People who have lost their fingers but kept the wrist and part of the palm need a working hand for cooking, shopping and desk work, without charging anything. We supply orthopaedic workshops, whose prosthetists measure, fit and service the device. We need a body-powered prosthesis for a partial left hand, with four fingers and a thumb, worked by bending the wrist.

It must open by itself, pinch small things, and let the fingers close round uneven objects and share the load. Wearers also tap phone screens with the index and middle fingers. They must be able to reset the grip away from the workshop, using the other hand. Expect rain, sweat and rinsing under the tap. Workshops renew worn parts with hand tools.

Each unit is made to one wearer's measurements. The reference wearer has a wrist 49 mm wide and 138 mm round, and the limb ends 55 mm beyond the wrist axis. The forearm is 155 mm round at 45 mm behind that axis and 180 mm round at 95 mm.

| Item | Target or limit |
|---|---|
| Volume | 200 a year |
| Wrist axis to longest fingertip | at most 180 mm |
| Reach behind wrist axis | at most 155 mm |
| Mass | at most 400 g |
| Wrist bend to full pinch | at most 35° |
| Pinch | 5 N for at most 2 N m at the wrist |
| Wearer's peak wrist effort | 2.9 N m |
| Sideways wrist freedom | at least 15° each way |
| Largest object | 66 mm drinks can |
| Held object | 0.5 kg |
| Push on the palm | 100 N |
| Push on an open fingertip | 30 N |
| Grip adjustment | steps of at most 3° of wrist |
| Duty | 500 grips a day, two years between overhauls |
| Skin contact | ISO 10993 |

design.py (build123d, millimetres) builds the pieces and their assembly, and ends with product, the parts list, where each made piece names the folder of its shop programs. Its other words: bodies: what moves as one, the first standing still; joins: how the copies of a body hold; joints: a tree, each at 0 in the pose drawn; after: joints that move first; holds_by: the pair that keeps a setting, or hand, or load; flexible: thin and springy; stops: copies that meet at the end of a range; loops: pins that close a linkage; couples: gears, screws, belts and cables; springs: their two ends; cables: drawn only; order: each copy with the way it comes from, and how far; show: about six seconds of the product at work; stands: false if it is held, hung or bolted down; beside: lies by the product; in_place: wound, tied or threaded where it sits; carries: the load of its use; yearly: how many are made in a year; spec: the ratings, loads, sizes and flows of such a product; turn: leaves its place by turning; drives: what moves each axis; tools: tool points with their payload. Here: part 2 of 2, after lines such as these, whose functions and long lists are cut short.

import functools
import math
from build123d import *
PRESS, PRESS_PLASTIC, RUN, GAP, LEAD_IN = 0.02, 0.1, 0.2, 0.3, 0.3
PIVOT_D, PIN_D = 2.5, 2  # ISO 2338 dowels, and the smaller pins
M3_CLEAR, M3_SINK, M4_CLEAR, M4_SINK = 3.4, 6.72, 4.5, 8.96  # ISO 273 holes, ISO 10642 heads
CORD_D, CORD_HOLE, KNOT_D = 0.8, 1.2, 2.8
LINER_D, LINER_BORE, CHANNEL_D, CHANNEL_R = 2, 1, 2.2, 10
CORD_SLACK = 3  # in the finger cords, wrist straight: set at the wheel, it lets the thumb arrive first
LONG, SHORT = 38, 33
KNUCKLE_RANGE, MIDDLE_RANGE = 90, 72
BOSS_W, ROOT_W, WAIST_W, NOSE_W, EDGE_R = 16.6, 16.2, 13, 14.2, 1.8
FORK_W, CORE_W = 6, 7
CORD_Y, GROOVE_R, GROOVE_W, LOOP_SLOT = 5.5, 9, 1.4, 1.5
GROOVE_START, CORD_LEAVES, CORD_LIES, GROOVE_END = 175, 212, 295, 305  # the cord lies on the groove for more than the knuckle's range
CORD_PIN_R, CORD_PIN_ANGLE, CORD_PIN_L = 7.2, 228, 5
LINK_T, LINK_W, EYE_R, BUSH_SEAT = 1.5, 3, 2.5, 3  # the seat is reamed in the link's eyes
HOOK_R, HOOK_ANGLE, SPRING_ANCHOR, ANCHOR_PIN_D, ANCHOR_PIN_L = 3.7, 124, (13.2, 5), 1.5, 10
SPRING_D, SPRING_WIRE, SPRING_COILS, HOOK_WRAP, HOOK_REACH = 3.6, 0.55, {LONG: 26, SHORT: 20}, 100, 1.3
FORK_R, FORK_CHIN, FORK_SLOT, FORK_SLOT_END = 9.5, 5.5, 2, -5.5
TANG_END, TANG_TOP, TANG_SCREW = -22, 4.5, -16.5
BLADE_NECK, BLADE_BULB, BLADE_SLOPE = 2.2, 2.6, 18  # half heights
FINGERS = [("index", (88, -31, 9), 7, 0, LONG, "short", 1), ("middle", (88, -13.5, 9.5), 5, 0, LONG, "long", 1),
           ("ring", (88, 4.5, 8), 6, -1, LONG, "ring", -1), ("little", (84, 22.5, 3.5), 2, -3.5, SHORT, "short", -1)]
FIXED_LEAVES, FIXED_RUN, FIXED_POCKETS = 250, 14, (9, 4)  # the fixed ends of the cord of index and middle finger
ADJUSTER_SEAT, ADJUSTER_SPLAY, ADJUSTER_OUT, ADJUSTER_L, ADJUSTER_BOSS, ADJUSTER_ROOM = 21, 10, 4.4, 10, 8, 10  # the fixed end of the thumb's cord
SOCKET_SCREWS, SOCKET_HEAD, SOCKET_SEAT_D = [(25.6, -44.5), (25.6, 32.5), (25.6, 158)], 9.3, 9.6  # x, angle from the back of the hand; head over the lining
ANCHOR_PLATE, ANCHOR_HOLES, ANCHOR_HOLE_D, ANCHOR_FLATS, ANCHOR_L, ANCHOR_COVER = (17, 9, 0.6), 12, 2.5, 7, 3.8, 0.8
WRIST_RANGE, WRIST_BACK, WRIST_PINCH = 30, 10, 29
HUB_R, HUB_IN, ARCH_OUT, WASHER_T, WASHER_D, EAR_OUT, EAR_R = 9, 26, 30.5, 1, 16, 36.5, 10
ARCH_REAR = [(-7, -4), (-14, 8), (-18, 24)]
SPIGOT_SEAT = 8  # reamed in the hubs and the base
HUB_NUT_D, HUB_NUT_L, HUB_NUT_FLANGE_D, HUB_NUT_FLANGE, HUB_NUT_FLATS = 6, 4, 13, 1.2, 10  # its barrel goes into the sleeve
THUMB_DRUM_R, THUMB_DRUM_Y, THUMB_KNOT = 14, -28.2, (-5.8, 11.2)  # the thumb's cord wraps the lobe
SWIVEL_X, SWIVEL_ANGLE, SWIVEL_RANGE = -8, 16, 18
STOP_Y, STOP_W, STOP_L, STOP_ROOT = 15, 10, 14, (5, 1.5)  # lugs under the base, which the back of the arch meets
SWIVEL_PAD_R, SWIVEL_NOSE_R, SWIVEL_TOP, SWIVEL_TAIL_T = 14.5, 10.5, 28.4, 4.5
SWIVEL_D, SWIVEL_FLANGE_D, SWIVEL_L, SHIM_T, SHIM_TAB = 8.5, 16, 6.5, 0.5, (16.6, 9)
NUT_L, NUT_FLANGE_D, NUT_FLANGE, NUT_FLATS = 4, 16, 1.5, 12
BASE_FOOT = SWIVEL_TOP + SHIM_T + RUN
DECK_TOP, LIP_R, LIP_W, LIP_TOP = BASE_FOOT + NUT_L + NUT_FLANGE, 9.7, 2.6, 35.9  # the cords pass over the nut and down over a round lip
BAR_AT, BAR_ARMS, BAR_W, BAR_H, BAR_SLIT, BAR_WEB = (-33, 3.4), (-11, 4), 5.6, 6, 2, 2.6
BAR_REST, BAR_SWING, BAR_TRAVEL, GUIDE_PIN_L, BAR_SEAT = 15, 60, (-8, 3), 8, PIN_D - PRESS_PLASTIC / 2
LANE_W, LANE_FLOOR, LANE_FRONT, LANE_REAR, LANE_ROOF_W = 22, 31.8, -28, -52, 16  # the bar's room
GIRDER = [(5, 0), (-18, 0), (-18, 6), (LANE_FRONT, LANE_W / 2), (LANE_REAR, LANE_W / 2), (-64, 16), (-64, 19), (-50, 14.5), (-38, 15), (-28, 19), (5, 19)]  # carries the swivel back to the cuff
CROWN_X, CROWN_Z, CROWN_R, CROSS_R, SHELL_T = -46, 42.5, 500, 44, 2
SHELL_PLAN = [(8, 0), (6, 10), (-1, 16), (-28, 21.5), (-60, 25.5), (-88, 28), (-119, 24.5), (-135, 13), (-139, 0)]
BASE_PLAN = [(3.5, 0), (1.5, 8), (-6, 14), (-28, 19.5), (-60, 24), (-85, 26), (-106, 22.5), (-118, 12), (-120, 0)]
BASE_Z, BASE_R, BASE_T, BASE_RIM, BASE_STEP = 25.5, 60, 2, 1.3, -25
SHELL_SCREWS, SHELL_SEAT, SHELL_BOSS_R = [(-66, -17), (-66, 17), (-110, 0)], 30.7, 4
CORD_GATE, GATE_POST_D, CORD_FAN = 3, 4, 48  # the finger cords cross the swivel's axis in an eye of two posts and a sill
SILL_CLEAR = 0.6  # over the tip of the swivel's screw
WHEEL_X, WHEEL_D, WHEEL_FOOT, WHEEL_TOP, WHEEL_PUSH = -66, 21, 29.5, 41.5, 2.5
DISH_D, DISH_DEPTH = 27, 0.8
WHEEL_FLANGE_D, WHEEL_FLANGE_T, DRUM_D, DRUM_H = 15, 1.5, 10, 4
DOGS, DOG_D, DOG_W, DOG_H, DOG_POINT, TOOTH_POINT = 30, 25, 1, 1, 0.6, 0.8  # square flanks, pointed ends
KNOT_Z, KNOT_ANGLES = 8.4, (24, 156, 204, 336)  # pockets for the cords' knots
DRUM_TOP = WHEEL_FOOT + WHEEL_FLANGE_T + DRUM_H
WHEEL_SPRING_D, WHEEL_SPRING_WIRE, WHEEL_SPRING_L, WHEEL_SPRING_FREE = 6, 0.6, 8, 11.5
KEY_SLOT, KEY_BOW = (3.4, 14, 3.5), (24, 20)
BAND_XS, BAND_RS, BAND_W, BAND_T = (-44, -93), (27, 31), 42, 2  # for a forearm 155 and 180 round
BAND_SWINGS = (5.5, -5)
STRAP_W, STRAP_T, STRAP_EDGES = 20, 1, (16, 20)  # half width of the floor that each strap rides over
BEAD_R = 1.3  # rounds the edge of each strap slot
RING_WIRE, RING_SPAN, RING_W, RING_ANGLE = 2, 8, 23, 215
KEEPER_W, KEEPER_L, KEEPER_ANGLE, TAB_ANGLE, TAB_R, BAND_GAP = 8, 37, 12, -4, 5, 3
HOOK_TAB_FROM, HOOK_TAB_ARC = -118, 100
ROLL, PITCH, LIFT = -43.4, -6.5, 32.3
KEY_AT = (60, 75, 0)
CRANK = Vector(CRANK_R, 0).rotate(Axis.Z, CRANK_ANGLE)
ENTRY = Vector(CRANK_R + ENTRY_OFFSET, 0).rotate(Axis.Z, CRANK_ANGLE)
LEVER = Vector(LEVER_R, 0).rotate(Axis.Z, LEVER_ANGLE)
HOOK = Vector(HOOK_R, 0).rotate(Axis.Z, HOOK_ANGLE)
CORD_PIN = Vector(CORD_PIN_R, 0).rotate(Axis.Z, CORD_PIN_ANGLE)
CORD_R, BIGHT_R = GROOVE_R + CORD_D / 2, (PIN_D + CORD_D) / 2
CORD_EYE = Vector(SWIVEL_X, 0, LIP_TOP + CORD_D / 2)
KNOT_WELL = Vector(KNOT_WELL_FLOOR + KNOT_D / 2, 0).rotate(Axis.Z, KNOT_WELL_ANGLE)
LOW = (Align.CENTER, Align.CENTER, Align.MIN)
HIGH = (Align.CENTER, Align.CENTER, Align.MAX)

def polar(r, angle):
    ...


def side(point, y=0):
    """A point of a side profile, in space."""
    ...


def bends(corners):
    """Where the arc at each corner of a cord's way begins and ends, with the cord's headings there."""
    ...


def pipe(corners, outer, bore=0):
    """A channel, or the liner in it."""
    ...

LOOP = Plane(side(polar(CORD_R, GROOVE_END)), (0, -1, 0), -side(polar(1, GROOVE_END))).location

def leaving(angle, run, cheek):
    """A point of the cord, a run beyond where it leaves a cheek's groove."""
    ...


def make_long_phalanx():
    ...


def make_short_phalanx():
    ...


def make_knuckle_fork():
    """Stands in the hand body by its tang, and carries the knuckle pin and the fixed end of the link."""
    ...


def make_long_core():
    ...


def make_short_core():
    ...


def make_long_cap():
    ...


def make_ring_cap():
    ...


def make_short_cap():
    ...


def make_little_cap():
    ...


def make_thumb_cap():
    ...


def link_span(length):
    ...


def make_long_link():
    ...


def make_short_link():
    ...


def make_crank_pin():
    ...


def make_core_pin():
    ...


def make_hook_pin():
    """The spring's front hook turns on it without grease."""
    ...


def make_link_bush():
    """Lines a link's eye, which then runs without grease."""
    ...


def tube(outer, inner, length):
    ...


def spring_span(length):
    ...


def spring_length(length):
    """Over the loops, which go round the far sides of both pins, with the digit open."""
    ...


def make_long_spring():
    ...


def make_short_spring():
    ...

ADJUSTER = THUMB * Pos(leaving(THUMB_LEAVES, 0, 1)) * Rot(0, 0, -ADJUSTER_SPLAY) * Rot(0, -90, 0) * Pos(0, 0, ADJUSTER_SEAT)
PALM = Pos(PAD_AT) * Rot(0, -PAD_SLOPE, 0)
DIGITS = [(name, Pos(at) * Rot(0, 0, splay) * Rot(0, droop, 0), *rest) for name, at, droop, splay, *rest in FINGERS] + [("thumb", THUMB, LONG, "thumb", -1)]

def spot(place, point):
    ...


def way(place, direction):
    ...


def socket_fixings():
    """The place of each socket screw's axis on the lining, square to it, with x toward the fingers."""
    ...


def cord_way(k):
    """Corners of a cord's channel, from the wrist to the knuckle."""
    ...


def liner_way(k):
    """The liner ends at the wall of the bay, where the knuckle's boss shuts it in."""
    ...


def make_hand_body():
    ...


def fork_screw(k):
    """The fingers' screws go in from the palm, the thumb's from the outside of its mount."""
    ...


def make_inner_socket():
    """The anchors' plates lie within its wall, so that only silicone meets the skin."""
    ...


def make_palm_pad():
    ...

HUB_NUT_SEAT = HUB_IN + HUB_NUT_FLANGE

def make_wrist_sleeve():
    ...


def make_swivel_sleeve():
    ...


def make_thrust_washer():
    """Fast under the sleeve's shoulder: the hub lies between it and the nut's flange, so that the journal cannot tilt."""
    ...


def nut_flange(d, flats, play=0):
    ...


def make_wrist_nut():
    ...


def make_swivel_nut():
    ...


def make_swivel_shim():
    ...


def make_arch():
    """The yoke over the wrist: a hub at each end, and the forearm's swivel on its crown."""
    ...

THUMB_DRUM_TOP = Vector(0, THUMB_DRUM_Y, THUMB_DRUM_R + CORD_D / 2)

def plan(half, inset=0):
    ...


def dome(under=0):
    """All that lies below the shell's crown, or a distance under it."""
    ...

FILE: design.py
def saddle(above=0):
    """All that lies below the base's flat tongue, its two stop lugs and its hollow underside."""
    with BuildPart() as part:
        with BuildSketch(Plane.XZ):
            Polygon((BASE_STEP - 8 - above, 15), (20, 15), (20, BASE_FOOT + above), (BASE_STEP - above, BASE_FOOT + above), align=None)
        extrude(amount=EAR_OUT, both=True)
        if not above:
            lugs = [Pos(SWIVEL_X, 0, BASE_FOOT) * Rot(0, 0, hand * SWIVEL_RANGE) * Pos(ARCH_REAR[-1][0] - SWIVEL_X, hand * STOP_Y, 0) for hand in (1, -1)]
            with BuildSketch(*[Plane(lug * Plane.XZ.location) for lug in lugs]):
                Polygon((-STOP_L, 0), (-STOP_L, -STOP_W), (0, -STOP_W), (0, -STOP_ROOT[1]), (STOP_ROOT[0], 0), align=None)
            extrude(amount=STOP_W / 2, both=True, mode=Mode.SUBTRACT)
            with Locations((SWIVEL_X, 0, BASE_FOOT)):
                Cylinder(SWIVEL_PAD_R + GAP, STOP_W, align=HIGH)
        with BuildSketch(Plane.YZ):
            with Locations((0, BASE_Z - BASE_R)):
                Circle(BASE_R + above)
        extrude(amount=-140)
    return part.part


def dogs(play=0):
    """The wheel's dogs, above the drum's top; with play, the gaps between the shell's teeth. Their points steer a wheel that is let go into the nearest click."""
    half, top = DOG_W / 2 + play, TOOTH_POINT + DOG_H + DOG_POINT
    foot = [(math.pi * DOG_D / DOGS / 2 + play / 2, 0), (half, TOOTH_POINT)] if play else [(half, 0)]
    flank = [*foot, (half, top - DOG_POINT * half / (DOG_W / 2))]
    angles = [angle for angle in range(0, 360, 360 // DOGS) if play or angle not in KNOT_ANGLES]
    with BuildPart() as part:
        with BuildSketch(*[Plane(Rot(0, 0, angle) * Plane.YZ.offset(DOG_D / 2 + play).location) for angle in angles]):
            Polygon(*flank, (0, top), *[(-y, z) for y, z in flank[::-1]], align=None)
        extrude(amount=-((DOG_D - WHEEL_D) / 2 + 1))
    return part.part


def make_forearm_shell():
    with BuildPart() as part:
        extrude(Pos(0, 0, 20) * plan(SHELL_PLAN), amount=30)
        add(dome(), mode=Mode.INTERSECT)
        fillet(part.faces().sort_by(Axis.Z)[-1].edges(), 1.2)
        # Hollow, but for the collar with the wheel's locking teeth, the screw bosses, the roof of the bar's lane and the cords' gate
        with BuildPart(mode=Mode.SUBTRACT):
            add(dome(SHELL_T))
            with Locations((WHEEL_X, 0, DRUM_TOP)):
                Cylinder(DOG_D / 2 + 2, 12, align=LOW, mode=Mode.SUBTRACT)
            with BuildSketch(Plane.XY.offset(SHELL_SEAT)):
                with Locations(*SHELL_SCREWS):
                    Circle(SHELL_BOSS_R)
            extrude(amount=12, mode=Mode.SUBTRACT)
            with Locations((LANE_REAR, 0, LANE_FLOOR + BAR_H + 2 * RUN)):
                Box(LANE_FRONT - LANE_REAR + BAR_W / 2, LANE_ROOF_W, 12, align=(Align.MIN, Align.CENTER, Align.MIN), mode=Mode.SUBTRACT)
            with Locations(*[(SWIVEL_X, hand * (CORD_GATE + GATE_POST_D) / 2, DECK_TOP) for hand in (1, -1)]):  # on the axis, so that swivelling draws no cord
                Cylinder(GATE_POST_D / 2, 12, align=LOW, mode=Mode.SUBTRACT)
            with BuildSketch(Plane.XZ):  # the sill keeps the cords in the gate when a grip bends the base away from the shell
                with BuildLine():
                    sill = CenterArc((SWIVEL_X, DECK_TOP + SILL_CLEAR), LIP_TOP - DECK_TOP, 0, 180)
                    Line(sill @ 1, sill @ 0)
                make_face()
            extrude(amount=(CORD_GATE + GATE_POST_D) / 2, both=True, mode=Mode.SUBTRACT)
        with BuildPart(mode=Mode.SUBTRACT):  # the sunk ring round the wheel
            with Locations((WHEEL_X, 0, CROWN_Z)):
                Cone(DISH_D / 2 - 1.5, DISH_D / 2 + 1, CROWN_Z - DRUM_TOP, align=HIGH)
            add(dome(DISH_DEPTH), mode=Mode.SUBTRACT)
        with Locations((WHEEL_X, 0, CROWN_Z)):
            CounterSinkHole(WHEEL_D / 2 + 0.25, WHEEL_D / 2 + 2, depth=CROWN_Z - DRUM_TOP, counter_sink_angle=60)
        add(Pos(WHEEL_X, 0, DRUM_TOP) * dogs(RUN), mode=Mode.SUBTRACT)
        with Locations(*[(x, y, SHELL_SEAT) for x, y in SHELL_SCREWS]):
            Cylinder(4 / 2, 4.5, align=LOW, mode=Mode.SUBTRACT)  # M3 inserts
    return part.part


def girders():
    """A solid nose round the swivel, two ribs from it to the screw bosses, and the bar's floor between them; the front strap passes underneath."""
    with BuildPart() as part:
        with BuildSketch(Plane.XY.offset(20)):
            Polygon(*GIRDER[::-1], align=None)
            Polygon(*[(x, -y) for x, y in GIRDER], align=None)
        extrude(amount=25)
        with Locations((LANE_REAR, 0, LANE_FLOOR)):
            Box(SWIVEL_X - LANE_REAR, LANE_W, 10, align=(Align.MIN, Align.CENTER, Align.MAX))
        with BuildSketch(Plane.YZ.offset(BAND_XS[0])):
            with Locations((0, BASE_Z - BASE_R)):
                Circle(BASE_R + BASE_T + 2 * STRAP_T + GAP)
        extrude(amount=STRAP_W / 2 + 1, both=True, mode=Mode.SUBTRACT)
    return part.part


def make_forearm_base():
    """The tray under the shell: it lies on the cuff, takes the straps and carries the wheel."""
    with BuildPart() as part:
        extrude(Pos(0, 0, 16) * plan(BASE_PLAN), amount=30)
        add(dome(SHELL_T + 0.1), mode=Mode.INTERSECT)
        with BuildPart(mode=Mode.SUBTRACT):
            extrude(Pos(0, 0, 17) * plan(BASE_PLAN, BASE_RIM), amount=30)
            add(saddle(BASE_T), mode=Mode.SUBTRACT)
            add(girders(), mode=Mode.SUBTRACT)
        with Locations(*[(x, y, SHELL_SEAT) for x, y in SHELL_SCREWS]):
            Cylinder(SHELL_BOSS_R + 0.5, 12, align=HIGH)
            Cylinder(SHELL_BOSS_R + GAP, 12, align=LOW, mode=Mode.SUBTRACT)
        with Locations((WHEEL_X, 0, WHEEL_FOOT + WHEEL_FLANGE_T)):  # lower bearing of the wheel
            Cylinder(WHEEL_FLANGE_D / 2 + 2.2, 10, align=HIGH)
            Cylinder(WHEEL_FLANGE_D / 2 + 0.25, WHEEL_FLANGE_T + WHEEL_PUSH, align=HIGH, mode=Mode.SUBTRACT)
        with Locations((WHEEL_X, 0, WHEEL_FOOT - WHEEL_PUSH)):
            Cone(2.2, 1.8, 2, align=LOW)
        add(saddle(), mode=Mode.SUBTRACT)
        for x, edge in zip(BAND_XS, STRAP_EDGES):
            with BuildSketch(Plane.YZ.offset(x)):
                with Locations(*[(hand * (edge + 10), bead(edge).Y + 3.3) for hand in (1, -1)]):
                    Rectangle(20, 20, align=(Align.CENTER, Align.MAX))
            extrude(amount=STRAP_W / 2 + 1, both=True, mode=Mode.SUBTRACT)
            with BuildSketch(Plane.YZ.offset(x)):
                with Locations(bead(edge), bead(-edge)):
                    Circle(BEAD_R)
            extrude(amount=STRAP_W / 2 + 1.5, both=True)
        # The slot that guides the bar, the cords' way over the swivel's nut and its lip, and the nut's well
        with BuildSketch(Plane.XY.offset(LANE_FLOOR)):
            with Locations((BAR_AT[0] + sum(BAR_TRAVEL) / 2, BAR_AT[1])):
                SlotOverall(BAR_TRAVEL[1] - BAR_TRAVEL[0] + PIN_D, PIN_D + GAP)
        extrude(amount=BAR_H - GUIDE_PIN_L - GAP, mode=Mode.SUBTRACT)
        with Locations((SWIVEL_X, 0, DECK_TOP)):
            Box(SWIVEL_X - LANE_FRONT, NUT_FLATS + 2 * RUN, 12, align=(Align.MAX, Align.CENTER, Align.MIN), mode=Mode.SUBTRACT)
            Hole(SPIGOT_SEAT / 2)
        with BuildSketch(Plane(Pos(SWIVEL_X, 0, 0) * Rot(0, 0, -CORD_FAN) * Plane.XZ.location)):
            nose = LIP_R + LIP_W / 2
            Polygon((SPIGOT_SEAT / 2, DECK_TOP), (nose, DECK_TOP), (nose, SWIVEL_TOP), (SWIVEL_PAD_R, SWIVEL_TOP), (SWIVEL_PAD_R, CROWN_Z), (SPIGOT_SEAT / 2, CROWN_Z), align=None)
            with Locations((LIP_R, DECK_TOP)):
                Ellipse(LIP_W / 2, LIP_TOP - DECK_TOP, mode=Mode.SUBTRACT)
        revolve(axis=Axis((SWIVEL_X, 0, 0), (0, 0, 1)), revolution_arc=2 * CORD_FAN, mode=Mode.SUBTRACT)
        extrude(Pos(SWIVEL_X, 0, BASE_FOOT + NUT_L) * nut_flange(NUT_FLANGE_D, NUT_FLATS, RUN), amount=12, mode=Mode.SUBTRACT)
        with Locations(*[Pos(x, y, SHELL_SEAT - 4.5) * Rot(180, 0, 0) for x, y in SHELL_SCREWS]):
            CounterSinkHole(M3_CLEAR / 2, M3_SINK / 2, depth=6, counter_sink_angle=90)
    return part.part


def bead(y):
    """The middle of the base's floor at y, in the cross-section."""
    return Vector(y, BASE_Z - BASE_R + math.sqrt((BASE_R + BASE_T / 2) ** 2 - y ** 2))


def make_tension_wheel():
    """Spool for the finger cords. Its spring keeps its dogs in the shell's teeth until the key pushes it in."""
    top = WHEEL_TOP - WHEEL_FOOT
    with BuildPart() as part:
        with BuildSketch(Plane.XZ):
            with BuildLine():
                drum = WHEEL_FLANGE_T + DRUM_H
                Polyline((KEY_SLOT[1] / 2 + 0.5, top), (0, top), (0, 0), (WHEEL_FLANGE_D / 2 - LEAD_IN, 0), (WHEEL_FLANGE_D / 2, LEAD_IN),
                         (WHEEL_FLANGE_D / 2, WHEEL_FLANGE_T), (DRUM_D / 2, WHEEL_FLANGE_T), (DRUM_D / 2, drum), (WHEEL_D / 2, drum), (WHEEL_D / 2, top - 2.2))
                TangentArc((KEY_SLOT[1] / 2 + 0.5, top), (WHEEL_D / 2, top - 2.2), tangent=(1, 0))
            make_face()
        revolve(axis=Axis.Z)
        add(Pos(0, 0, drum) * dogs())
        with BuildSketch(Plane.XY.offset(top)):
            RectangleRounded(*KEY_SLOT[:2], 1)
        extrude(amount=-KEY_SLOT[2], mode=Mode.SUBTRACT)
        Cylinder(WHEEL_SPRING_D / 2 + GAP, WHEEL_SPRING_L - WHEEL_PUSH, align=LOW, mode=Mode.SUBTRACT)
        with Locations(*[Rot(0, 0, angle) * Pos(DRUM_D / 2 + CORD_D, 0, KNOT_Z) for angle in KNOT_ANGLES]):
            Cylinder(CORD_HOLE / 2, KNOT_Z - drum, align=HIGH, mode=Mode.SUBTRACT)
            with Locations(Pos(-KNOT_D / 2, 0, 0) * Rot(0, 90, 0)):
                Cylinder(KNOT_D / 2, WHEEL_D / 2, align=LOW, mode=Mode.SUBTRACT)
    return part.part


def make_balance_bar():
    """Two decks and a web. The cords lie between the decks as loops round three pins, which they cannot leave."""
    with BuildPart() as part:
        with BuildSketch():
            SlotCenterPoint((0, sum(BAR_ARMS) / 2), (0, BAR_ARMS[1]), BAR_W)
        extrude(amount=BAR_H)
        chamfer(part.edges().group_by(Axis.Z)[0] + part.edges().group_by(Axis.Z)[-1], LEAD_IN)
        with BuildSketch(Plane.XY.offset(BAR_H / 2)):
            Rectangle(2 * BAR_W, 2 * LANE_W)
            with Locations((0, BAR_ARMS[0] / 2)):
                Circle(BAR_WEB / 2, mode=Mode.SUBTRACT)
        extrude(amount=BAR_SLIT / 2, both=True, mode=Mode.SUBTRACT)
        with Locations(*[(0, arm, BAR_H) for arm in (0, *BAR_ARMS)]):
            Hole(BAR_SEAT / 2)
    return part.part


def make_wheel_spring():
    return tube(WHEEL_SPRING_D, WHEEL_SPRING_D - 2 * WHEEL_SPRING_WIRE, WHEEL_SPRING_L)


def make_key():
    wide, high = KEY_BOW
    with BuildPart() as part:
        with BuildSketch() as outline:
            Polygon((-wide / 2 + 1, 0), (wide / 2 - 1, 0), (wide / 2, high), (-wide / 2, high), align=None)
            fillet(outline.vertices(), 2)
            Rectangle(KEY_SLOT[1] - 1.2, 2 * (KEY_SLOT[2] + WHEEL_PUSH + 1))
            chamfer(outline.vertices().group_by(Axis.Y)[0], 0.6)
        extrude(amount=KEY_SLOT[0] - 0.4)
    return part.part


# ---------------------------------------------------------------- cuff

def tape_way(posts):
    """The straights of a tape led round posts (centre, radius; negative turns right), as (start, end, heading)."""
    straights = []
    for (a, ra), (b, rb) in zip(posts, posts[1:]):
        heading = math.degrees(math.atan2((b - a).Y, (b - a).X) - math.asin((rb - ra) / (b - a).length))
        straights.append((a + polar(ra, heading - 90), b + polar(rb, heading - 90), heading))
    return straights


def tape_turns(posts):
    straights = tape_way(posts)
    return [(after[2] - before[2]) % math.copysign(360, r) for before, after, (_, r) in zip(straights, straights[1:], posts[1:])]


def tape_edge(posts):
    """The tape as seen on edge."""
    straights = tape_way(posts)
    with BuildSketch() as edge:
        with BuildLine():
            for off in (STRAP_T / 2, -STRAP_T / 2):
                for a, b, heading in straights:
                    Line(a + polar(off, heading - 90), b + polar(off, heading - 90))
                for (centre, r), (_, _, heading), turn in zip(posts[1:], straights, tape_turns(posts)):
                    ThreePointArc([centre + polar(r + off, heading - 90 + turn * k / 2) for k in range(3)])
            for end, heading in ((straights[0][0], straights[0][2]), straights[-1][1:]):
                Line(end + polar(STRAP_T / 2, heading - 90), end + polar(STRAP_T / 2, heading + 90))
        make_face()
    return edge.sketch


RING_LOOP = (RING_WIRE + STRAP_T) / 2
RING_ORBITS = [r + STRAP_T / 2 + RING_LOOP + 0.05 for r in BAND_RS]
RING_HALVES = [math.degrees(math.asin(RING_SPAN / 2 / orbit)) for orbit in RING_ORBITS]
BAND_MIDDLES = [Vector(0, BASE_Z - BASE_R) + polar(BASE_R - r, 90 - swing) for r, swing in zip(BAND_RS, BAND_SWINGS)]


def strap_posts(k):
    """From the tab: round the band, back through the ring, over the base's floor, and to the end sewn round the ring."""
    middle, inner, orbit, half = BAND_MIDDLES[k], BAND_RS[k] + STRAP_T / 2, RING_ORBITS[k], RING_HALVES[k]
    outer, sewn, edge, over = inner + 2 * STRAP_T, inner + STRAP_T + 0.1, STRAP_EDGES[k], BEAD_R + STRAP_T / 2
    return [(middle + polar(outer, TAB_ANGLE - 12) + polar(TAB_R + 1, TAB_ANGLE + 78), 0), (middle, -outer),
            (middle + polar(orbit, RING_ANGLE + half), -RING_LOOP), (middle, inner),
            (bead(edge), over), (Vector(0, BASE_Z - BASE_R), BASE_R + BASE_T + STRAP_T / 2), (bead(-edge), over),
            (middle, inner), (middle + polar(orbit, RING_ANGLE - half), -RING_LOOP), (middle, -sewn),
            (middle + polar(sewn, RING_ANGLE - 44) + polar(2, RING_ANGLE - 134), 0)]


def strap(k):
    """Loop tape, pile outward. Folded back through the ring, it meets its own pile with the hook tab that is sewn on that face."""
    posts = strap_posts(k)
    with BuildPart() as part:
        extrude(Plane.YZ * tape_edge(posts), amount=STRAP_W / 2, both=True)
        start, end, _ = tape_way(posts)[0]
        with BuildSketch(Plane((0, start.X, start.Y), (1, 0, 0), (0, (start - end).Y, (end - start).X))):  # the tab's round corners
            Rectangle(STRAP_W + 2, 2 * TAB_R)
            RectangleRounded(STRAP_W, 3 * TAB_R, TAB_R, align=(Align.CENTER, Align.MIN), mode=Mode.SUBTRACT)
        extrude(amount=STRAP_T / 2 + 0.05, both=True, mode=Mode.SUBTRACT)
    return part.part


def make_front_strap():
    return strap(0)


def make_rear_strap():
    return strap(1)


def keeper_posts():
    r, top, foot = 1.6 * STRAP_T, STRAP_W / 2 + 0.5, STRAP_W / 2 + 3.3
    half = [(Vector(-KEEPER_L / 2, STRAP_T / 2), 0), (Vector(-foot, STRAP_T / 2 + r), r), (Vector(-top, 1.6 * STRAP_T - r), -r)]
    return half + [(Vector(-centre.X, centre.Y), r) for centre, r in half[::-1]]


def make_strap_keeper():
    with BuildPart() as part:
        extrude(Plane.YZ * tape_edge(keeper_posts()), amount=KEEPER_W / 2, both=True)
    return part.part


def wrap(inner, thickness, width, start, arc):
    """Cloth laid round the forearm, from an angle past the underside."""
    with BuildPart() as part:
        with BuildSketch(Plane.XZ.rotated((start, 0, 0))):
            with Locations((0, -inner - thickness / 2)):
                Rectangle(width, thickness)
        revolve(axis=Axis.X, revolution_arc=arc)
    return part.part


BAND_WRAPS = [(r - BAND_T, BAND_T, BAND_W, BAND_GAP, 360 - 2 * BAND_GAP) for r in BAND_RS]
TAB_WRAPS = [(r + STRAP_T, STRAP_T, STRAP_W, HOOK_TAB_FROM + 90, HOOK_TAB_ARC) for r in BAND_RS]


def make_cuff_band():
    """Wraps the forearm; its ends meet underneath, where the strap covers them."""
    return wrap(*BAND_WRAPS[0])


def make_rear_band():
    return wrap(*BAND_WRAPS[1])


def make_front_hook_tab():
    return wrap(*TAB_WRAPS[0])


def make_rear_hook_tab():
    return wrap(*TAB_WRAPS[1])

# ---------------------------------------------------------------- bought parts

def make_dowel(d, length):
    with BuildPart() as part:
        Cylinder(d / 2, length, align=LOW)
        chamfer(part.edges().filter_by(GeomType.CIRCLE), d / 10)
    return part.part


def make_spring_pin(d, length):
    """ISO 8751 coiled pin, as it sits in a sintered hole."""
    with BuildPart() as part:
        Cylinder((d + PRESS) / 2, length, align=LOW)
        chamfer(part.edges().filter_by(GeomType.CIRCLE), d / 10)
        Hole(0.3 * d)
    return part.part


def make_liner(k):
    return pipe(liner_way(k), LINER_D, LINER_BORE)


def make_loop_liner():
    with BuildPart() as part:
        with BuildSketch(Plane.XZ):
            with Locations((CORD_Y, 0)):
                Circle(LINER_D / 2)
                Circle(LINER_BORE / 2, mode=Mode.SUBTRACT)
        revolve(axis=Axis.Z, revolution_arc=180)
    return part.part


def anchor_blank():
    with BuildPart() as part:
        with BuildSketch():
            SlotOverall(*ANCHOR_PLATE[:2])
            with GridLocations(ANCHOR_HOLES, 0, 2, 1):
                Circle(ANCHOR_HOLE_D / 2, mode=Mode.SUBTRACT)
        extrude(amount=ANCHOR_PLATE[2])
        with BuildSketch():
            RegularPolygon(ANCHOR_FLATS / 2, 6, major_radius=False)
        extrude(amount=ANCHOR_L)
    return part.part


def make_socket_anchor():
    """An M4 nut on a perforated plate, through which the silicone keys."""
    with BuildPart() as part:
        add(anchor_blank())
        Hole(4 / 2)
    return part.part


def make_thin_nut(d, flats, high):
    with BuildPart() as part:
        with BuildSketch():
            RegularPolygon(flats / 2, 6, major_radius=False)
            Circle(d / 2, mode=Mode.SUBTRACT)
        extrude(amount=high)
    return part.part


def make_vented_bolt(d, length, flats, head):
    with BuildPart() as part:
        with BuildSketch():
            RegularPolygon(flats / 2, 6, major_radius=False)
        extrude(amount=head)
        Cylinder(d / 2, length, align=HIGH)
        chamfer(part.edges().sort_by(Axis.Z)[0], d / 10)
        with Locations((0, 0, head)):
            CounterSinkHole(LINER_BORE / 2, LINER_BORE / 2 + LEAD_IN, counter_sink_angle=90)
    return part.part


def make_countersunk_screw(d, length, key):
    with BuildPart() as part:
        with BuildSketch(Plane.XZ):
            Polygon((0, 0), (0, -length), (0.4 * d, -length), (d / 2, 0.1 * d - length), (d / 2, -0.62 * d), (1.12 * d, 0), align=None)
        revolve(axis=Axis.Z)
        with BuildSketch():
            RegularPolygon(key / 2, 6, major_radius=False)
        extrude(amount=-0.45 * d, mode=Mode.SUBTRACT)
    return part.part


def make_cap_screw(d, length, head, key):
    with BuildPart() as part:
        Cylinder(d / 2, length, align=HIGH)
        Cylinder(head / 2, d, align=LOW)
        chamfer(part.edges().group_by(Axis.Z)[0] + part.edges().group_by(Axis.Z)[-1], d / 10)
        with BuildSketch(Plane.XY.offset(d)):
            RegularPolygon(key / 2, 6, major_radius=False)
        extrude(amount=-0.55 * d, mode=Mode.SUBTRACT)
    return part.part


def make_insert(d, length):
    with BuildPart() as part:
        Cylinder((d + 1) / 2, length, align=HIGH)
        Hole(d / 2)
    return part.part


def make_strap_ring():
    with BuildPart() as part:
        with BuildSketch(mode=Mode.PRIVATE) as loop:
            RectangleRounded(RING_W, RING_SPAN, 0.8 * RING_WIRE)
        with BuildSketch(Plane(loop.wire() @ 0, z_dir=loop.wire() % 0)):
            Circle(RING_WIRE / 2)
        sweep(path=loop.wire())
    return part.part


# ---------------------------------------------------------------- places

HAND = Pos(0, 0, LIFT) * Rot(0, 0, 180) * Rot(0, PITCH, 0) * Rot(ROLL, 0, 0)
FOREARM = HAND * Pos(SWIVEL_X, 0, 0) * Rot(0, 0, SWIVEL_ANGLE) * Pos(-SWIVEL_X, 0, 0)
ROOTS = [HAND * place for _, place, *_ in DIGITS]
LENGTHS = [length for _, _, length, *_ in DIGITS]
TIPS = [root * Pos(length, 0, 0) for root, length in zip(ROOTS, LENGTHS)]
LINKS = [root * Plane(side(CRANK, LINK_T / 2), side(link_span(length)), (0, -1, 0)).location for root, length in zip(ROOTS, LENGTHS)]
SPRINGS = [root * Plane(side(SPRING_ANCHOR), side(spring_span(length).rotate(Axis.Z, -90)), side(spring_span(length))).location * Pos(0, 0, -ANCHOR_PIN_D / 2 - SPRING_WIRE)
           for root, length in zip(ROOTS, LENGTHS)]
PIVOTS = [HAND * Rot(-90 * hand, 0, 0) for hand in (1, -1)]
FIXINGS = [HAND * place for place in socket_fixings()]
TIED = [k for k, (name, *_) in enumerate(DIGITS) if name in ("ring", "little")]  # the digits whose cord ends in the phalanx, behind a pin
PAIRS = [(0, 1), TIED]  # the fingers that are the two ends of one cord
SWIVEL = FOREARM * Pos(SWIVEL_X, 0, BASE_FOOT - SWIVEL_L) * Rot(180, 0, 0)
WHEEL = FOREARM * Pos(WHEEL_X, 0, WHEEL_FOOT)
BAR = FOREARM * Pos(*BAR_AT, LANE_FLOOR + RUN) * Rot(0, 0, BAR_REST)
BANDS = [FOREARM * Pos(x, middle.X, middle.Y) for x, middle in zip(BAND_XS, BAND_MIDDLES)]


def pin_at(point, length, y=0):
    return Pos(side(point, y + length / 2)) * Rot(90, 0, 0)


if __name__ == "__main__":
    long_phalanx, fork, short_core = make_long_phalanx(), make_knuckle_fork(), make_short_core()
    long_link, long_spring, anchor, loop_liner = make_long_link(), make_long_spring(), make_socket_anchor(), make_loop_liner()
    wrist_sleeve, washer, keeper, ring = make_wrist_sleeve(), make_thrust_washer(), make_strap_keeper(), make_strap_ring()
    long_ones, little = [k for k, length in enumerate(LENGTHS) if length == LONG], LENGTHS.index(SHORT)
    assembly = Compound(children=[
        FOREARM * make_forearm_base(),  # Forearm base-1
        FOREARM * make_forearm_shell(),  # Forearm shell-1
        WHEEL * make_tension_wheel(),  # Tension wheel-1
        WHEEL * Pos(0, 0, -WHEEL_PUSH) * make_wheel_spring(),  # Wheel spring-1
        BAR * make_balance_bar(),  # Balance bar-1
        *[BAR * Pos(0, arm, 0) * make_dowel(PIN_D, BAR_H) for arm in BAR_ARMS],  # Bar pin
        BAR * Pos(0, 0, BAR_H - GUIDE_PIN_L) * make_dowel(PIN_D, GUIDE_PIN_L),  # Guide pin-1
        *[FOREARM * Pos(x, y, SHELL_SEAT) * Rot(180, 0, 0) * make_insert(3, 4) for x, y in SHELL_SCREWS],  # Shell insert
        FOREARM * Pos(SWIVEL_X, 0, BASE_FOOT + NUT_L) * Rot(180, 0, 0) * make_swivel_nut(),  # Swivel nut-1
        FOREARM * Pos(SWIVEL_X, 0, BASE_FOOT - SHIM_T) * make_swivel_shim(),  # Swivel shim-1
        *[FOREARM * Pos(x, y, SHELL_SEAT - 4.5) * Rot(180, 0, 0) * make_countersunk_screw(3, 8, 2) for x, y in SHELL_SCREWS],  # Shell screw
        SWIVEL * make_swivel_sleeve(),  # Swivel sleeve-1
        SWIVEL * make_countersunk_screw(4, 12, 2.5),  # Swivel screw-1
        HAND * make_arch(),  # Arch-1
        *[place * Pos(0, 0, HUB_NUT_SEAT) * make_wrist_nut() for place in PIVOTS],  # Wrist nut
        *[place * Pos(0, 0, ARCH_OUT) * washer for place in PIVOTS],  # Thrust washer
        *[place * Pos(0, 0, EAR_OUT) * wrist_sleeve for place in PIVOTS],  # Wrist sleeve
        *[place * Pos(0, 0, EAR_OUT) * make_countersunk_screw(4, 10, 2.5) for place in PIVOTS],  # Wrist screw
        HAND * make_hand_body(),  # Hand body-1
        HAND * PALM * make_palm_pad(),  # Palm pad-1
        HAND * make_inner_socket(),  # Inner socket-1
        *[place * Pos(0, 0, ANCHOR_COVER) * anchor for place in FIXINGS],  # Socket anchor
        *[place * Pos(0, 0, SOCKET_HEAD) * make_countersunk_screw(4, 8, 2.5) for place in FIXINGS],  # Socket screw
        HAND * ADJUSTER * make_insert(3, 4),  # Adjuster insert-1
        HAND * ADJUSTER * make_thin_nut(3, 5.5, 1.5),  # Adjuster nut-1
        HAND * ADJUSTER * Pos(0, 0, ADJUSTER_OUT) * make_vented_bolt(3, ADJUSTER_L, 5.5, 2),  # Thumb adjuster-1
        HAND * make_liner(0),  # Index liner-1
        HAND * make_liner(1),  # Middle liner-1
        HAND * make_liner(2),  # Ring liner-1
        HAND * make_liner(3),  # Little liner-1
        HAND * make_liner(4),  # Thumb liner-1
        *[root * LOOP * loop_liner for root in ROOTS],  # Loop liner
        *[root * fork for root in ROOTS],  # Knuckle fork
        *[HAND * fork_screw(k) * make_cap_screw(3, 10, 5.5, 2.5) for k in range(len(DIGITS))],  # Fork screw
        *[ROOTS[k] * long_phalanx for k in long_ones],  # Long phalanx
        ROOTS[little] * make_short_phalanx(),  # Short phalanx-1
        *[LINKS[k] * long_link for k in long_ones],  # Long link
        LINKS[little] * make_short_link(),  # Short link-1
        *[place * Pos(x, 0, 0) * make_link_bush() for place, length in zip(LINKS, LENGTHS) for x in (0, link_span(length).length)],  # Link bush
        *[SPRINGS[k] * long_spring for k in long_ones],  # Long spring
        SPRINGS[little] * make_short_spring(),  # Short spring-1
        TIPS[1] * make_long_core(),  # Long core-1
        *[tip * short_core for tip in TIPS[:1] + TIPS[2:]],  # Short core
        TIPS[0] * make_short_cap(),  # Index cap-1
        TIPS[1] * make_long_cap(),  # Middle cap-1
        TIPS[2] * make_ring_cap(),  # Ring cap-1
        TIPS[3] * make_little_cap(),  # Little cap-1
        TIPS[4] * make_thumb_cap(),  # Thumb cap-1
        *[root * pin_at((0, 0), 16) * make_dowel(PIVOT_D, 16) for root in ROOTS],  # Knuckle pin
        *[tip * pin_at((0, 0), 14) * make_dowel(PIVOT_D, 14) for tip in TIPS],  # Middle pin
        *[root * pin_at(CRANK, FORK_W) * Pos(0, 0, FORK_W) * Rot(180, 0, 0) * make_crank_pin() for root in ROOTS],  # Crank pin
        *[tip * pin_at(LEVER, CORE_W) * Pos(0, 0, CORE_W) * Rot(180, 0, 0) * make_core_pin() for tip in TIPS],  # Core pin
        *[tip * pin_at(HOOK, CORE_W) * Pos(0, 0, CORE_W) * Rot(180, 0, 0) * make_hook_pin() for tip in TIPS],  # Hook pin
        *[root * pin_at(SPRING_ANCHOR, ANCHOR_PIN_L) * make_spring_pin(ANCHOR_PIN_D, ANCHOR_PIN_L) for root in ROOTS],  # Anchor pin
        *[ROOTS[k] * pin_at(CORD_PIN, CORD_PIN_L, -DIGITS[k][-1] * (BOSS_W - CORD_PIN_L) / 2) * make_spring_pin(PIN_D, CORD_PIN_L) for k in TIED],  # Cord pin
        BANDS[0] * make_cuff_band(),  # Cuff band-1
        BANDS[1] * make_rear_band(),  # Rear band-1
        BANDS[0] * make_front_hook_tab(),  # Front hook tab-1
        BANDS[1] * make_rear_hook_tab(),  # Rear hook tab-1
        FOREARM * Pos(BAND_XS[0], 0, 0) * make_front_strap(),  # Front strap-1
        FOREARM * Pos(BAND_XS[1], 0, 0) * make_rear_strap(),  # Rear strap-1
        *[place * Rot(RING_ANGLE - 90, 0, 0) * Pos(0, 0, polar(orbit, half).X) * ring for place, orbit, half in zip(BANDS, RING_ORBITS, RING_HALVES)],  # Strap ring
        *[place * Rot(KEEPER_ANGLE - 90, 0, 0) * Pos(0, 0, r) * Rot(0, 0, 90) * keeper for place, r in zip(BANDS, BAND_RS)],  # Strap keeper
        Pos(KEY_AT) * make_key(),  # Key-1
    ])


# ---------------------------------------------------------------- the product
# Stroke: 30 degrees of wrist draw 15.5 mm of cord. The empty hand closes in a three-point pinch at 29 degrees: index and middle finger
# then stand at 37 degrees, the thumb at 22, ring and little finger at 76 of their 90. No stop lies beyond it, so more effort gives
# more pinch, and cords that have bedded in cost only two degrees of wrist for each millimetre, which one click of the wheel wins back.
# With a friction of 0.1 in the liners, a pinch of 6 N takes 18 N in the cord of index and middle finger, 25 N in the thumb's and
# 1.6 N m at the wrist, which gives up to 2.9.
# Grip: a finger that touches hands its travel to its partner; when ring and little finger both bear, the bar swings and hands theirs,
# up to 13 mm, to index and middle finger. Five clicks tighter, these pass the thumb and all four fingers close on a handle.
# Return: the springs pull 5 to 6 N open and 11 N shut, long and short alike, so that the two fingers of one cord close together.
# The links' eyes run in PEEK bushes and the springs' front hooks on PEEK pins, without grease; the rear hooks hardly turn.
# The screws of sleeves, forks and socket go in with removable threadlocker.

X, Y, Z = Vector(1, 0, 0), Vector(0, 1, 0), Vector(0, 0, 1)
GREEN, CAP_GREEN, CORD = "#0a9a3a metallic paint", "#4f9a5e rubber", "dark grey plastic"


def over_lip(k):
    """Where a finger's cord leaves the forearm."""
    mouth = cord_way(k)[0] - CORD_EYE
    return CORD_EYE + Vector(mouth.X, mouth.Y).normalized() * LIP_R


def ratio(k):
    """Degrees of a knuckle for each of the wrist while the hand is empty; the mean over the stroke"""
    if k < len(FINGERS):
        spans = [(cord_way(n)[0], over_lip(n)) for n in PAIRS[k in TIED]]
        drawn = sum((mouth.rotate(Axis.Y, WRIST_RANGE) - lip).length - (mouth - lip).length for mouth, lip in spans) / 2 - CORD_SLACK
    else:
        drawn = THUMB_DRUM_TOP.Z * math.radians(WRIST_RANGE)
    return round(math.degrees(drawn / CORD_R) / (1 if k in TIED else 2) / WRIST_RANGE, 2)


def put(copies, place, direction, travel):
    return {"put": [copies] if isinstance(copies, str) else copies, "from": way(place, direction).normalized(), "travel": travel}


def hinge(name, on, moves, place, at=(0, 0, 0), axis=Y, **more):
    return {"name": name, "type": "hinge", "on": on, "moves": moves, "at": spot(place, at), "axis": way(place, axis), **more}


def strand(k):
    """A digit's cord: from the gate (the thumb's from the arch), over the wrist, through the hand, under one cheek, across, and back under the other to its knot."""
    name, _, _, _, cheek = DIGITS[k]
    root, corners = ROOTS[k], cord_way(k)
    if name == "thumb":
        knot = side(THUMB_KNOT, THUMB_DRUM_Y)
        points = [("arch", HAND, knot, THUMB_DRUM_TOP - knot), ("arch", HAND, THUMB_DRUM_TOP, X)]
    else:
        points = [("forearm", FOREARM, CORD_EYE - X + Z * SILL_CLEAR, X), ("arch", HAND, over_lip(k), corners[0] - CORD_EYE)]
    points += [("hand", HAND, *point) for point in [(corners[0], corners[1] - corners[0]), *sum(bends(corners), ()), (corners[-1], corners[-1] - corners[-2])]]
    points += [(name, root, leaving(CORD_LIES, 0, cheek), side(polar(1, CORD_LIES + 90)))]
    points += [(name, root * LOOP, polar(CORD_Y, 90 + cheek * turn), polar(1, 90 + cheek * (turn - 90))) for turn in (90, 45, 0, -45, -90)]
    if k in TIED:
        points += [(name, root, leaving(CORD_PIN_ANGLE + 16, 0, -cheek), side(polar(1, CORD_PIN_ANGLE - 74)))]
        points += [(name, root, side(CORD_PIN + polar(BIGHT_R, CORD_PIN_ANGLE + turn), -cheek * CORD_Y), side(polar(1, CORD_PIN_ANGLE + turn + 90))) for turn in (90, 180)]
        return points + [(name, root, side(KNOT_WELL, -cheek * CORD_Y), side(polar(1, CORD_PIN_ANGLE - 90)))]
    if name == "thumb":
        return points + [("hand", HAND * ADJUSTER, Z * run, Z) for run in (-ADJUSTER_SEAT, ADJUSTER_OUT + KNOT_D)]
    return points + [("hand", root, leaving(FIXED_LEAVES, run, -cheek), side(polar(1, FIXED_LEAVES - 90))) for run in (0, FIXED_RUN)]


def bar_pin(arm):
    return Vector(BAR_AT) + polar(arm, 90 + BAR_REST)


def bight(arm, toward, pull):
    """Half a turn round a pin of the bar. pull: 1 toward the fingers, -1 toward the wheel, whose loops lie below the others."""
    heading = math.degrees(math.atan2((toward - bar_pin(arm)).Y, (toward - bar_pin(arm)).X)) - BAR_REST
    middle = Vector(0, arm, BAR_H / 2 + pull * BAR_SLIT / 4)
    return [("bar", BAR, middle + polar(BIGHT_R, heading - pull * turn), polar(1, heading - pull * (turn + 90))) for turn in (90, 180, 270)]


def finger_cord(pair, arm):
    """One cord works two fingers, and slips round its pin until both bear."""
    first, second = map(strand, pair)
    return [(body, place, at, -along) for body, place, at, along in first[::-1]] + bight(arm, CORD_EYE, 1) + second


def wheel_cord(arm, layer):
    """A loop from the drum round a pin of the bar, with both ends knotted in the wheel."""
    out, back = (Vector(WHEEL_X, (DRUM_D + CORD_D) / 2, DRUM_TOP - (2 * layer + n + 0.6) * CORD_D) for n in (0, 1))
    heading = bar_pin(arm) - Vector(out.X, out.Y)
    return [("forearm", FOREARM, out, heading), *bight(arm, out, -1), ("forearm", FOREARM, back, -heading)]


def cord(points):
    return {"d": CORD_D, "finish": CORD, "through": [[body, spot(place, at), way(place, along).normalized()] for body, place, at, along in points]}


def digit(k):
    """What one digit adds to the product's lists."""
    name, _, length, kind, cheek = DIGITS[k]
    root, tip, n = ROOTS[k], TIPS[k], k + 1
    first, bar, spring = (f"{'Long' if length == LONG else 'Short'} {piece}-{LENGTHS[:n].count(length)}" for piece in ("phalanx", "link", "spring"))
    metal = "Long core-1" if kind == "long" else f"Short core-{sum(d[3] != 'long' for d in DIGITS[:n])}"
    soft, base, knuckle, middle = f"{name.capitalize()} cap-1", f"Knuckle fork-{n}", f"Knuckle pin-{n}", f"Middle pin-{n}"
    crank, lever, hook = f"Crank pin-{n}", f"Core pin-{n}", f"Hook pin-{n}"
    bushes = [f"Link bush-{2 * n - 1}", f"Link bush-{2 * n}"]
    held, liner, loop = f"Anchor pin-{n}", f"{name.capitalize()} liner-1", f"Loop liner-{n}"
    pulled = [f"Cord pin-{TIED.index(k) + 1}"] if k in TIED else []
    return {
        "hand": [base, knuckle, crank, liner, f"Fork screw-{n}"],
        "bodies": [(name, [first, held, *pulled, spring, loop]), (f"{name} tip", [metal, soft, middle, lever, hook]), (f"{name} link", [bar, *bushes])],
        "joins": [[pin, owner, "press"] for owner, pins in ((base, (knuckle, crank)), (metal, (middle, lever, hook)), (first, (held, *pulled)), (bar, bushes)) for pin in pins]
        + [[soft, metal, "snap"]],
        "joints": [hinge(f"{name} knuckle", "hand", name, root, range=[0, KNUCKLE_RANGE]),
                   hinge(f"{name} middle joint", name, f"{name} tip", tip, range=[0, MIDDLE_RANGE]),
                   hinge(f"{name} link pin", "hand", f"{name} link", root, side(CRANK), range=[0, KNUCKLE_RANGE])],
        "stops": [{"joint": f"{name} knuckle", "at": 0, "between": [first, base]}],
        "loops": [{"between": [f"{name} link", f"{name} tip"], "at": spot(tip, side(LEVER)), "axis": way(tip, Y)}],
        "couples": [{"follows": f"{name} knuckle", "drive": "wrist", "ratio": ratio(k), "cable": True}],
        "springs": [{"copy": spring, "from": [name, SPRINGS[k].position], "to": [f"{name} tip", spot(SPRINGS[k], Z * spring_length(length))]}],
        # The spring is pinned slack, with its rear hook in sight in the fork's slot. Its front hook is drawn over the core's pin from the open back of the middle joint
        # The crank pin goes in before the pivots, with fork, link and core pushed forward; once they are pinned it cannot come out.
        # While a pin is pressed, a steel feeler fills the slot of fork or core, so that the cheeks do not close on the link.
        "groups": [{"group": f"{name} link", "steps": [{"put": [bar]}, put(bushes, LINKS[k], Z, 10)]},
                   {"group": f"{name} core", "steps": [{"put": [metal]}, put(f"@{name} link", tip, -X, 15), put(lever, tip, -Y, 12), put(hook, tip, -Y, 12)]},
                   {"group": name, "steps": [
                       {"put": [first]}, {"put": [loop], "in_place": "threaded"}, put(spring, SPRINGS[k], Z, 35), put(held, root, -Y, 16),
                       put(f"@{name} core", root, side(link_span(length)), 50), put(base, root, -X, 25),
                       {**put(crank, root, -Y, 16), "aside": {copy: way(root, side(CRANK - ENTRY)) for copy in (first, loop, spring, held)}},
                       put(knuckle, root, -Y, 22), put(middle, tip, -Y, 20),
                       *[put(pin, root, -Y * cheek, 10) for pin in pulled], put(soft, tip, side(polar(1, -BLADE_SLOPE)), 35)]}],
        "fitting": [{"put": [liner], "in_place": "threaded"}, put(f"@{name}", root, X, 30), put(f"Fork screw-{n}", HAND * fork_screw(k), Z, 25)],
    }


def of_digits(what):
    return [item for k in range(len(DIGITS)) for item in digit(k)[what]]


def copies(piece, count):
    return [f"{piece}-{n + 1}" for n in range(count)]


def made(folder, material, finish, **more):
    return {"folder": folder, "material": material, "finish": finish, **more}


def tapped(d, pitch, start, end):
    return [{"male": False, "d": d, "pitch": pitch, "from": start, "to": end}]


BAR_PINS = [*copies("Bar pin", 2), "Guide pin-1"]

product = {
    "name": "Wrist-driven hand prosthesis",
    "yearly": 200,
    "pieces": {
        "Hand body": made("hand_body", "PA12", GREEN),
        "Arch": made("arch", "PA12", GREEN),
        "Forearm shell": made("forearm_shell", "PA12", GREEN),
        "Forearm base": made("forearm_base", "PA12", GREEN),
        "Tension wheel": made("tension_wheel", "PA12", GREEN),
        "Balance bar": made("balance_bar", "PA12", "white plastic"),
        "Key": made("key", "PA12", "black plastic"),
        "Long phalanx": made("long_phalanx", "PA12", GREEN),
        "Short phalanx": made("short_phalanx", "PA12", GREEN),
        "Knuckle fork": made("knuckle_fork", "aluminium 6061-T6", "aluminium", threads=tapped(3, 0.5, [TANG_SCREW, 0, TANG_TOP], [TANG_SCREW, 0, -FORK_CHIN])),
        "Long core": made("long_core", "aluminium 6061-T6", "aluminium"),
        "Short core": made("short_core", "aluminium 6061-T6", "aluminium"),
        "Long link": made("long_link", "stainless steel 304", "stainless steel"),
        "Short link": made("short_link", "stainless steel 304", "stainless steel"),
        "Crank pin": made("crank_pin", "stainless steel 303", "stainless steel"),
        "Core pin": made("core_pin", "stainless steel 303", "stainless steel"),
        "Hook pin": made("hook_pin", "PEEK", "black plastic"),
        "Link bush": made("link_bush", "PEEK", "black plastic"),
        "Long spring": made("long_spring", "stainless spring steel 301", "stainless steel"),
        "Short spring": made("short_spring", "stainless spring steel 301", "stainless steel"),
        "Wheel spring": made("wheel_spring", "stainless spring steel 301", "stainless steel"),
        "Index cap": made("short_cap", "silicone", "black rubber"),  # both black caps are a conductive grade
        "Middle cap": made("long_cap", "silicone", "black rubber"),
        "Ring cap": made("ring_cap", "silicone", CAP_GREEN),
        "Little cap": made("little_cap", "silicone", CAP_GREEN),
        "Thumb cap": made("thumb_cap", "silicone", CAP_GREEN),
        "Palm pad": made("palm_pad", "silicone", CAP_GREEN),
        "Inner socket": made("inner_socket", "silicone", "black rubber"),
        "Socket anchor": {"bought": "embedding nut M4 on a perforated plate 17 x 9", "material": "stainless steel 316", "finish": "stainless steel",
                          "threads": tapped(4, 0.7, [0, 0, ANCHOR_L], [0, 0, 0])},
        "Swivel nut": made("swivel_nut", "stainless steel 303", "stainless steel", threads=tapped(4, 0.7, [0, 0, NUT_L], [0, 0, -NUT_FLANGE])),
        "Wrist nut": made("wrist_nut", "stainless steel 303", "stainless steel", threads=tapped(4, 0.7, [0, 0, HUB_NUT_L], [0, 0, -HUB_NUT_FLANGE])),
        "Swivel shim": made("swivel_shim", "acetal (POM)", "black plastic"),
        "Wrist sleeve": made("wrist_sleeve", "stainless steel 303", "stainless steel"),
        "Swivel sleeve": made("swivel_sleeve", "stainless steel 303", "stainless steel"),
        "Thrust washer": made("thrust_washer", "stainless steel 304", "stainless steel"),
        "Cuff band": made("cuff_band", "fabric", "black fabric"),
        "Rear band": made("rear_band", "fabric", "black fabric"),
        "Front hook tab": made("front_hook_tab", "fabric", "black fabric"),
        "Rear hook tab": made("rear_hook_tab", "fabric", "black fabric"),
        "Front strap": made("front_strap", "fabric", "black fabric"),
        "Rear strap": made("rear_strap", "fabric", "black fabric"),
        "Strap keeper": made("strap_keeper", "fabric", "black fabric"),
        "Strap ring": {"bought": "rectangular wire ring for 20 mm webbing", "material": "stainless steel 304", "finish": "stainless steel", "grams": 1.5},
        **{name: {"bought": f"coiled spring pin {d} x {length}, ISO 8751", "material": "stainless spring steel 301", "finish": "stainless steel"}
           for name, d, length in (("Anchor pin", ANCHOR_PIN_D, ANCHOR_PIN_L), ("Cord pin", PIN_D, CORD_PIN_L))},
        **{f"{name} liner": {"bought": f"PTFE tube {LINER_D} x {LINER_BORE}, cut to the {name.lower()} channel", "material": "PTFE", "finish": "white plastic", "flexible": True}
           for name in ("Index", "Middle", "Ring", "Little", "Thumb", "Loop")},
        "Thumb adjuster": {"bought": f"vented hexagon screw M3 x {ADJUSTER_L}, bore {LINER_BORE}", "material": "stainless steel 304", "finish": "stainless steel",
                           "threads": [{"male": True, "d": 3, "pitch": 0.5, "from": [0, 0, 0], "to": [0, 0, -ADJUSTER_L]}]},
        **{name: {"bought": size, "finish": "stainless steel"} for name, size in {
            "Knuckle pin": "ISO2338 2.5x16", "Middle pin": "ISO2338 2.5x14", "Adjuster nut": "ISO4035 M3",
            "Fork screw": "ISO4762 M3x10", "Socket screw": "ISO10642 M4x8", "Wrist screw": "ISO10642 M4x10",
            "Shell screw": "ISO10642 M3x8", "Swivel screw": "ISO10642 M4x12", "Bar pin": "ISO2338 2x6", "Guide pin": "ISO2338 2x8"}.items()},
        "Shell insert": {"bought": "INSERT M3x4"},
        "Adjuster insert": {"bought": "INSERT M3x4"},
    },
    "bodies": {
        "forearm": ["Forearm base-1", "Forearm shell-1"],
        "wheel": ["Tension wheel-1"],
        "bar": ["Balance bar-1", *BAR_PINS],
        "arch": ["Arch-1", *copies("Wrist nut", 2), *copies("Thrust washer", 2), *copies("Wrist sleeve", 2), *copies("Wrist screw", 2)],
        "hand": ["Hand body-1", "Palm pad-1", "Inner socket-1", *copies("Socket anchor", 3), *copies("Socket screw", 3), *of_digits("hand"),
                 "Adjuster insert-1", "Adjuster nut-1", "Thumb adjuster-1"],
        **dict(of_digits("bodies")),
    },
    "joins": [
        *of_digits("joins"), ["Palm pad-1", "Hand body-1", "snap"],
        *[[anchor, "Inner socket-1", "overmould"] for anchor in copies("Socket anchor", 3)],
        ["Swivel nut-1", "Forearm base-1", "press"], *[[journal, "Arch-1", "press"] for journal in copies("Wrist sleeve", 2)],
        *[[pin, "Balance bar-1", "press"] for pin in BAR_PINS],
        # The knurled inserts are pressed in hot
        *[[insert, "Forearm shell-1", "press"] for insert in copies("Shell insert", 3)],
        ["Adjuster insert-1", "Hand body-1", "press"],
        # Each strap is also sewn round its ring
        *[join for n, end, band in ((1, "Front", "Cuff band-1"), (2, "Rear", "Rear band-1")) for join in (
            [band, f"{end} strap-1", "sew"], [f"{end} hook tab-1", f"{end} strap-1", "sew"], [f"Strap keeper-{n}", band, "sew"])],
    ],
    "joints": [
        hinge("swivel", "forearm", "arch", HAND, (SWIVEL_X, 0, SWIVEL_TOP - 1), Z, range=[SWIVEL_ANGLE - SWIVEL_RANGE, SWIVEL_ANGLE + SWIVEL_RANGE], holds_by="hand"),
        # The stroke of the empty hand, which the pinch ends; with the digits open and the cords slack the hinge goes on back to its stop
        hinge("wrist", "arch", "hand", HAND, range=[0, WRIST_RANGE], holds_by="hand"),
        *of_digits("joints"),
        # Each click moves the finger cords 1.1 mm; the fingers are following it
        {"name": "wheel", "type": "turn-slide", "on": "forearm", "moves": "wheel", "at": WHEEL.position, "axis": way(WHEEL, Z),
         "range": {"slide": [-WHEEL_PUSH, 0]}, "after": {"wheel.slide": -WHEEL_PUSH}, "holds_by": ["Tension wheel-1", "Forearm shell-1"]},
        # The wheel draws the bar along its slot and what the hand holds swings it; the fingers are following it
        {"name": "bar", "type": "turn-slide", "on": "forearm", "moves": "bar", "at": BAR.position, "axis": way(FOREARM, X), "about": way(BAR, Z),
         "range": {"slide": BAR_TRAVEL, "turn": [-BAR_SWING, 0]}, "holds_by": "load"},
    ],
    "stops": [*of_digits("stops"),
              {"joint": "wrist", "at": -WRIST_BACK, "between": ["Hand body-1", "Arch-1"]},
              {"joint": "wrist", "at": WRIST_RANGE, "between": ["Index cap-1", "Thumb cap-1"]},
              *[{"joint": "bar.slide", "at": end, "between": ["Guide pin-1", "Forearm base-1"]} for end in BAR_TRAVEL],
              *[{"joint": "swivel", "at": SWIVEL_ANGLE + end * SWIVEL_RANGE, "between": ["Arch-1", "Forearm base-1"]} for end in (1, -1)]],
    "loops": of_digits("loops"),
    "couples": of_digits("couples"),
    "springs": [*of_digits("springs"),
                {"copy": "Wheel spring-1", "from": ["forearm", spot(WHEEL, -Z * WHEEL_PUSH)], "to": ["wheel", spot(WHEEL, Z * (WHEEL_SPRING_L - WHEEL_PUSH))]}],
    # No supply, motor or sensor: the wearer's wrist works five cords of braided polyethylene. One for each pair of fingers, one for the thumb,
    # and two from the wheel: the lead to the bar's pivot, and the stay to its long arm, which keeps index and middle finger from falling behind the thumb.
    "cables": [cord(points) for points in (*map(finger_cord, PAIRS, BAR_ARMS), strand(len(FINGERS)), wheel_cord(0, 0), wheel_cord(BAR_ARMS[0], 1))],
    "order": [
        *of_digits("groups"),
        {"group": "socket", "steps": [{"put": copies("Socket anchor", 3)}, {"put": ["Inner socket-1"], "in_place": "poured"}]},
        {"group": "adjuster", "steps": [{"put": ["Thumb adjuster-1"]}, put("Adjuster nut-1", HAND * ADJUSTER, -Z, 10)]},
        {"group": "hand", "steps": [
            {"put": ["Hand body-1"]}, put("Adjuster insert-1", HAND * ADJUSTER, Z, 15), put("@adjuster", HAND * ADJUSTER, Z, 15),
            *of_digits("fitting"), put("Palm pad-1", HAND * PALM, -Z, 10), put("@socket", HAND, -X, 80),
            *[put(f"Socket screw-{n}", place, Z, 15) for n, place in enumerate(FIXINGS, 1)]]},
        {"group": "shell", "steps": [{"put": ["Forearm shell-1"]}, put(copies("Shell insert", 3), FOREARM, -Z, 12)]},
        {"group": "bar", "steps": [{"put": ["Balance bar-1"]}, put(BAR_PINS, BAR, Z, 12)]},
        # The cords are cut to length on a jig, pushed through the shell's gate and laid round the bar's pins before the shell goes on. The knots of index and thumb are tied last, from outside.
        {"put": ["Forearm base-1"]}, put("Swivel nut-1", FOREARM, Z, 15), put("Wheel spring-1", FOREARM, Z, 15), put("Tension wheel-1", FOREARM, Z, 15), put("@bar", FOREARM, Z, 15),
        put("@shell", FOREARM, Z, 25), put(copies("Shell screw", 3), FOREARM, -Z, 18),
        put("Swivel shim-1", FOREARM, -Z, 15), put("Arch-1", HAND, -Z, 15), put("Swivel sleeve-1", HAND, -Z, 45), put("Swivel screw-1", HAND, -Z, 45),
        put("@hand", HAND, X, 40),
        *[step for n, place in enumerate(PIVOTS, 1) for step in (
            put(f"Thrust washer-{n}", HAND, -Z, 25), put(f"Wrist sleeve-{n}", place, Z, 12), put(f"Wrist nut-{n}", place, -Z, 10), put(f"Wrist screw-{n}", place, Z, 16))],
        put(["Cuff band-1", "Rear band-1"], FOREARM, -Z, 60),
        {"put": ["Front strap-1", "Rear strap-1"], "in_place": "threaded"},
        {"put": ["Front hook tab-1", "Rear hook tab-1"], "in_place": "threaded"},  # sewn on flat, they go in with their straps
        {"put": copies("Strap ring", 2), "in_place": "threaded"},
        put(copies("Strap keeper", 2), FOREARM, Y, 20),
        {"put": ["Key-1"], "from": [0, 0, 1], "travel": 5},
    ],
    "show": [
        {"move": {"wrist": 14, "swivel": SWIVEL_ANGLE}, "seconds": 1.2}, {"move": {"wrist": 0}, "seconds": 0.8},
        {"move": {"wrist": WRIST_PINCH}, "seconds": 1.4}, {"move": {"wrist": 0, "swivel": 0}, "seconds": 1.2},
        {"move": {"wheel.slide": -WHEEL_PUSH}, "seconds": 0.3},
        {"move": {"wheel.turn": 3 * 360 / DOGS, "bar.slide": -3 * math.pi * (DRUM_D + CORD_D) / DOGS}, "seconds": 0.8},
        {"move": {"wheel.slide": 0}, "seconds": 0.3},
    ],
    "drives": [],
    "tools": [{"on": "Hand body-1", "at": spot(HAND * PALM, -Z * 15), "payload_kg": 0.5}],
    "carries": [{"on": ["Hand body-1"], "newtons": 8}],  # it hangs in the closed fingers
    "stands": False,  # it is worn on the arm
    "beside": ["Key-1"],
    "spec": {"grams": 295},
}
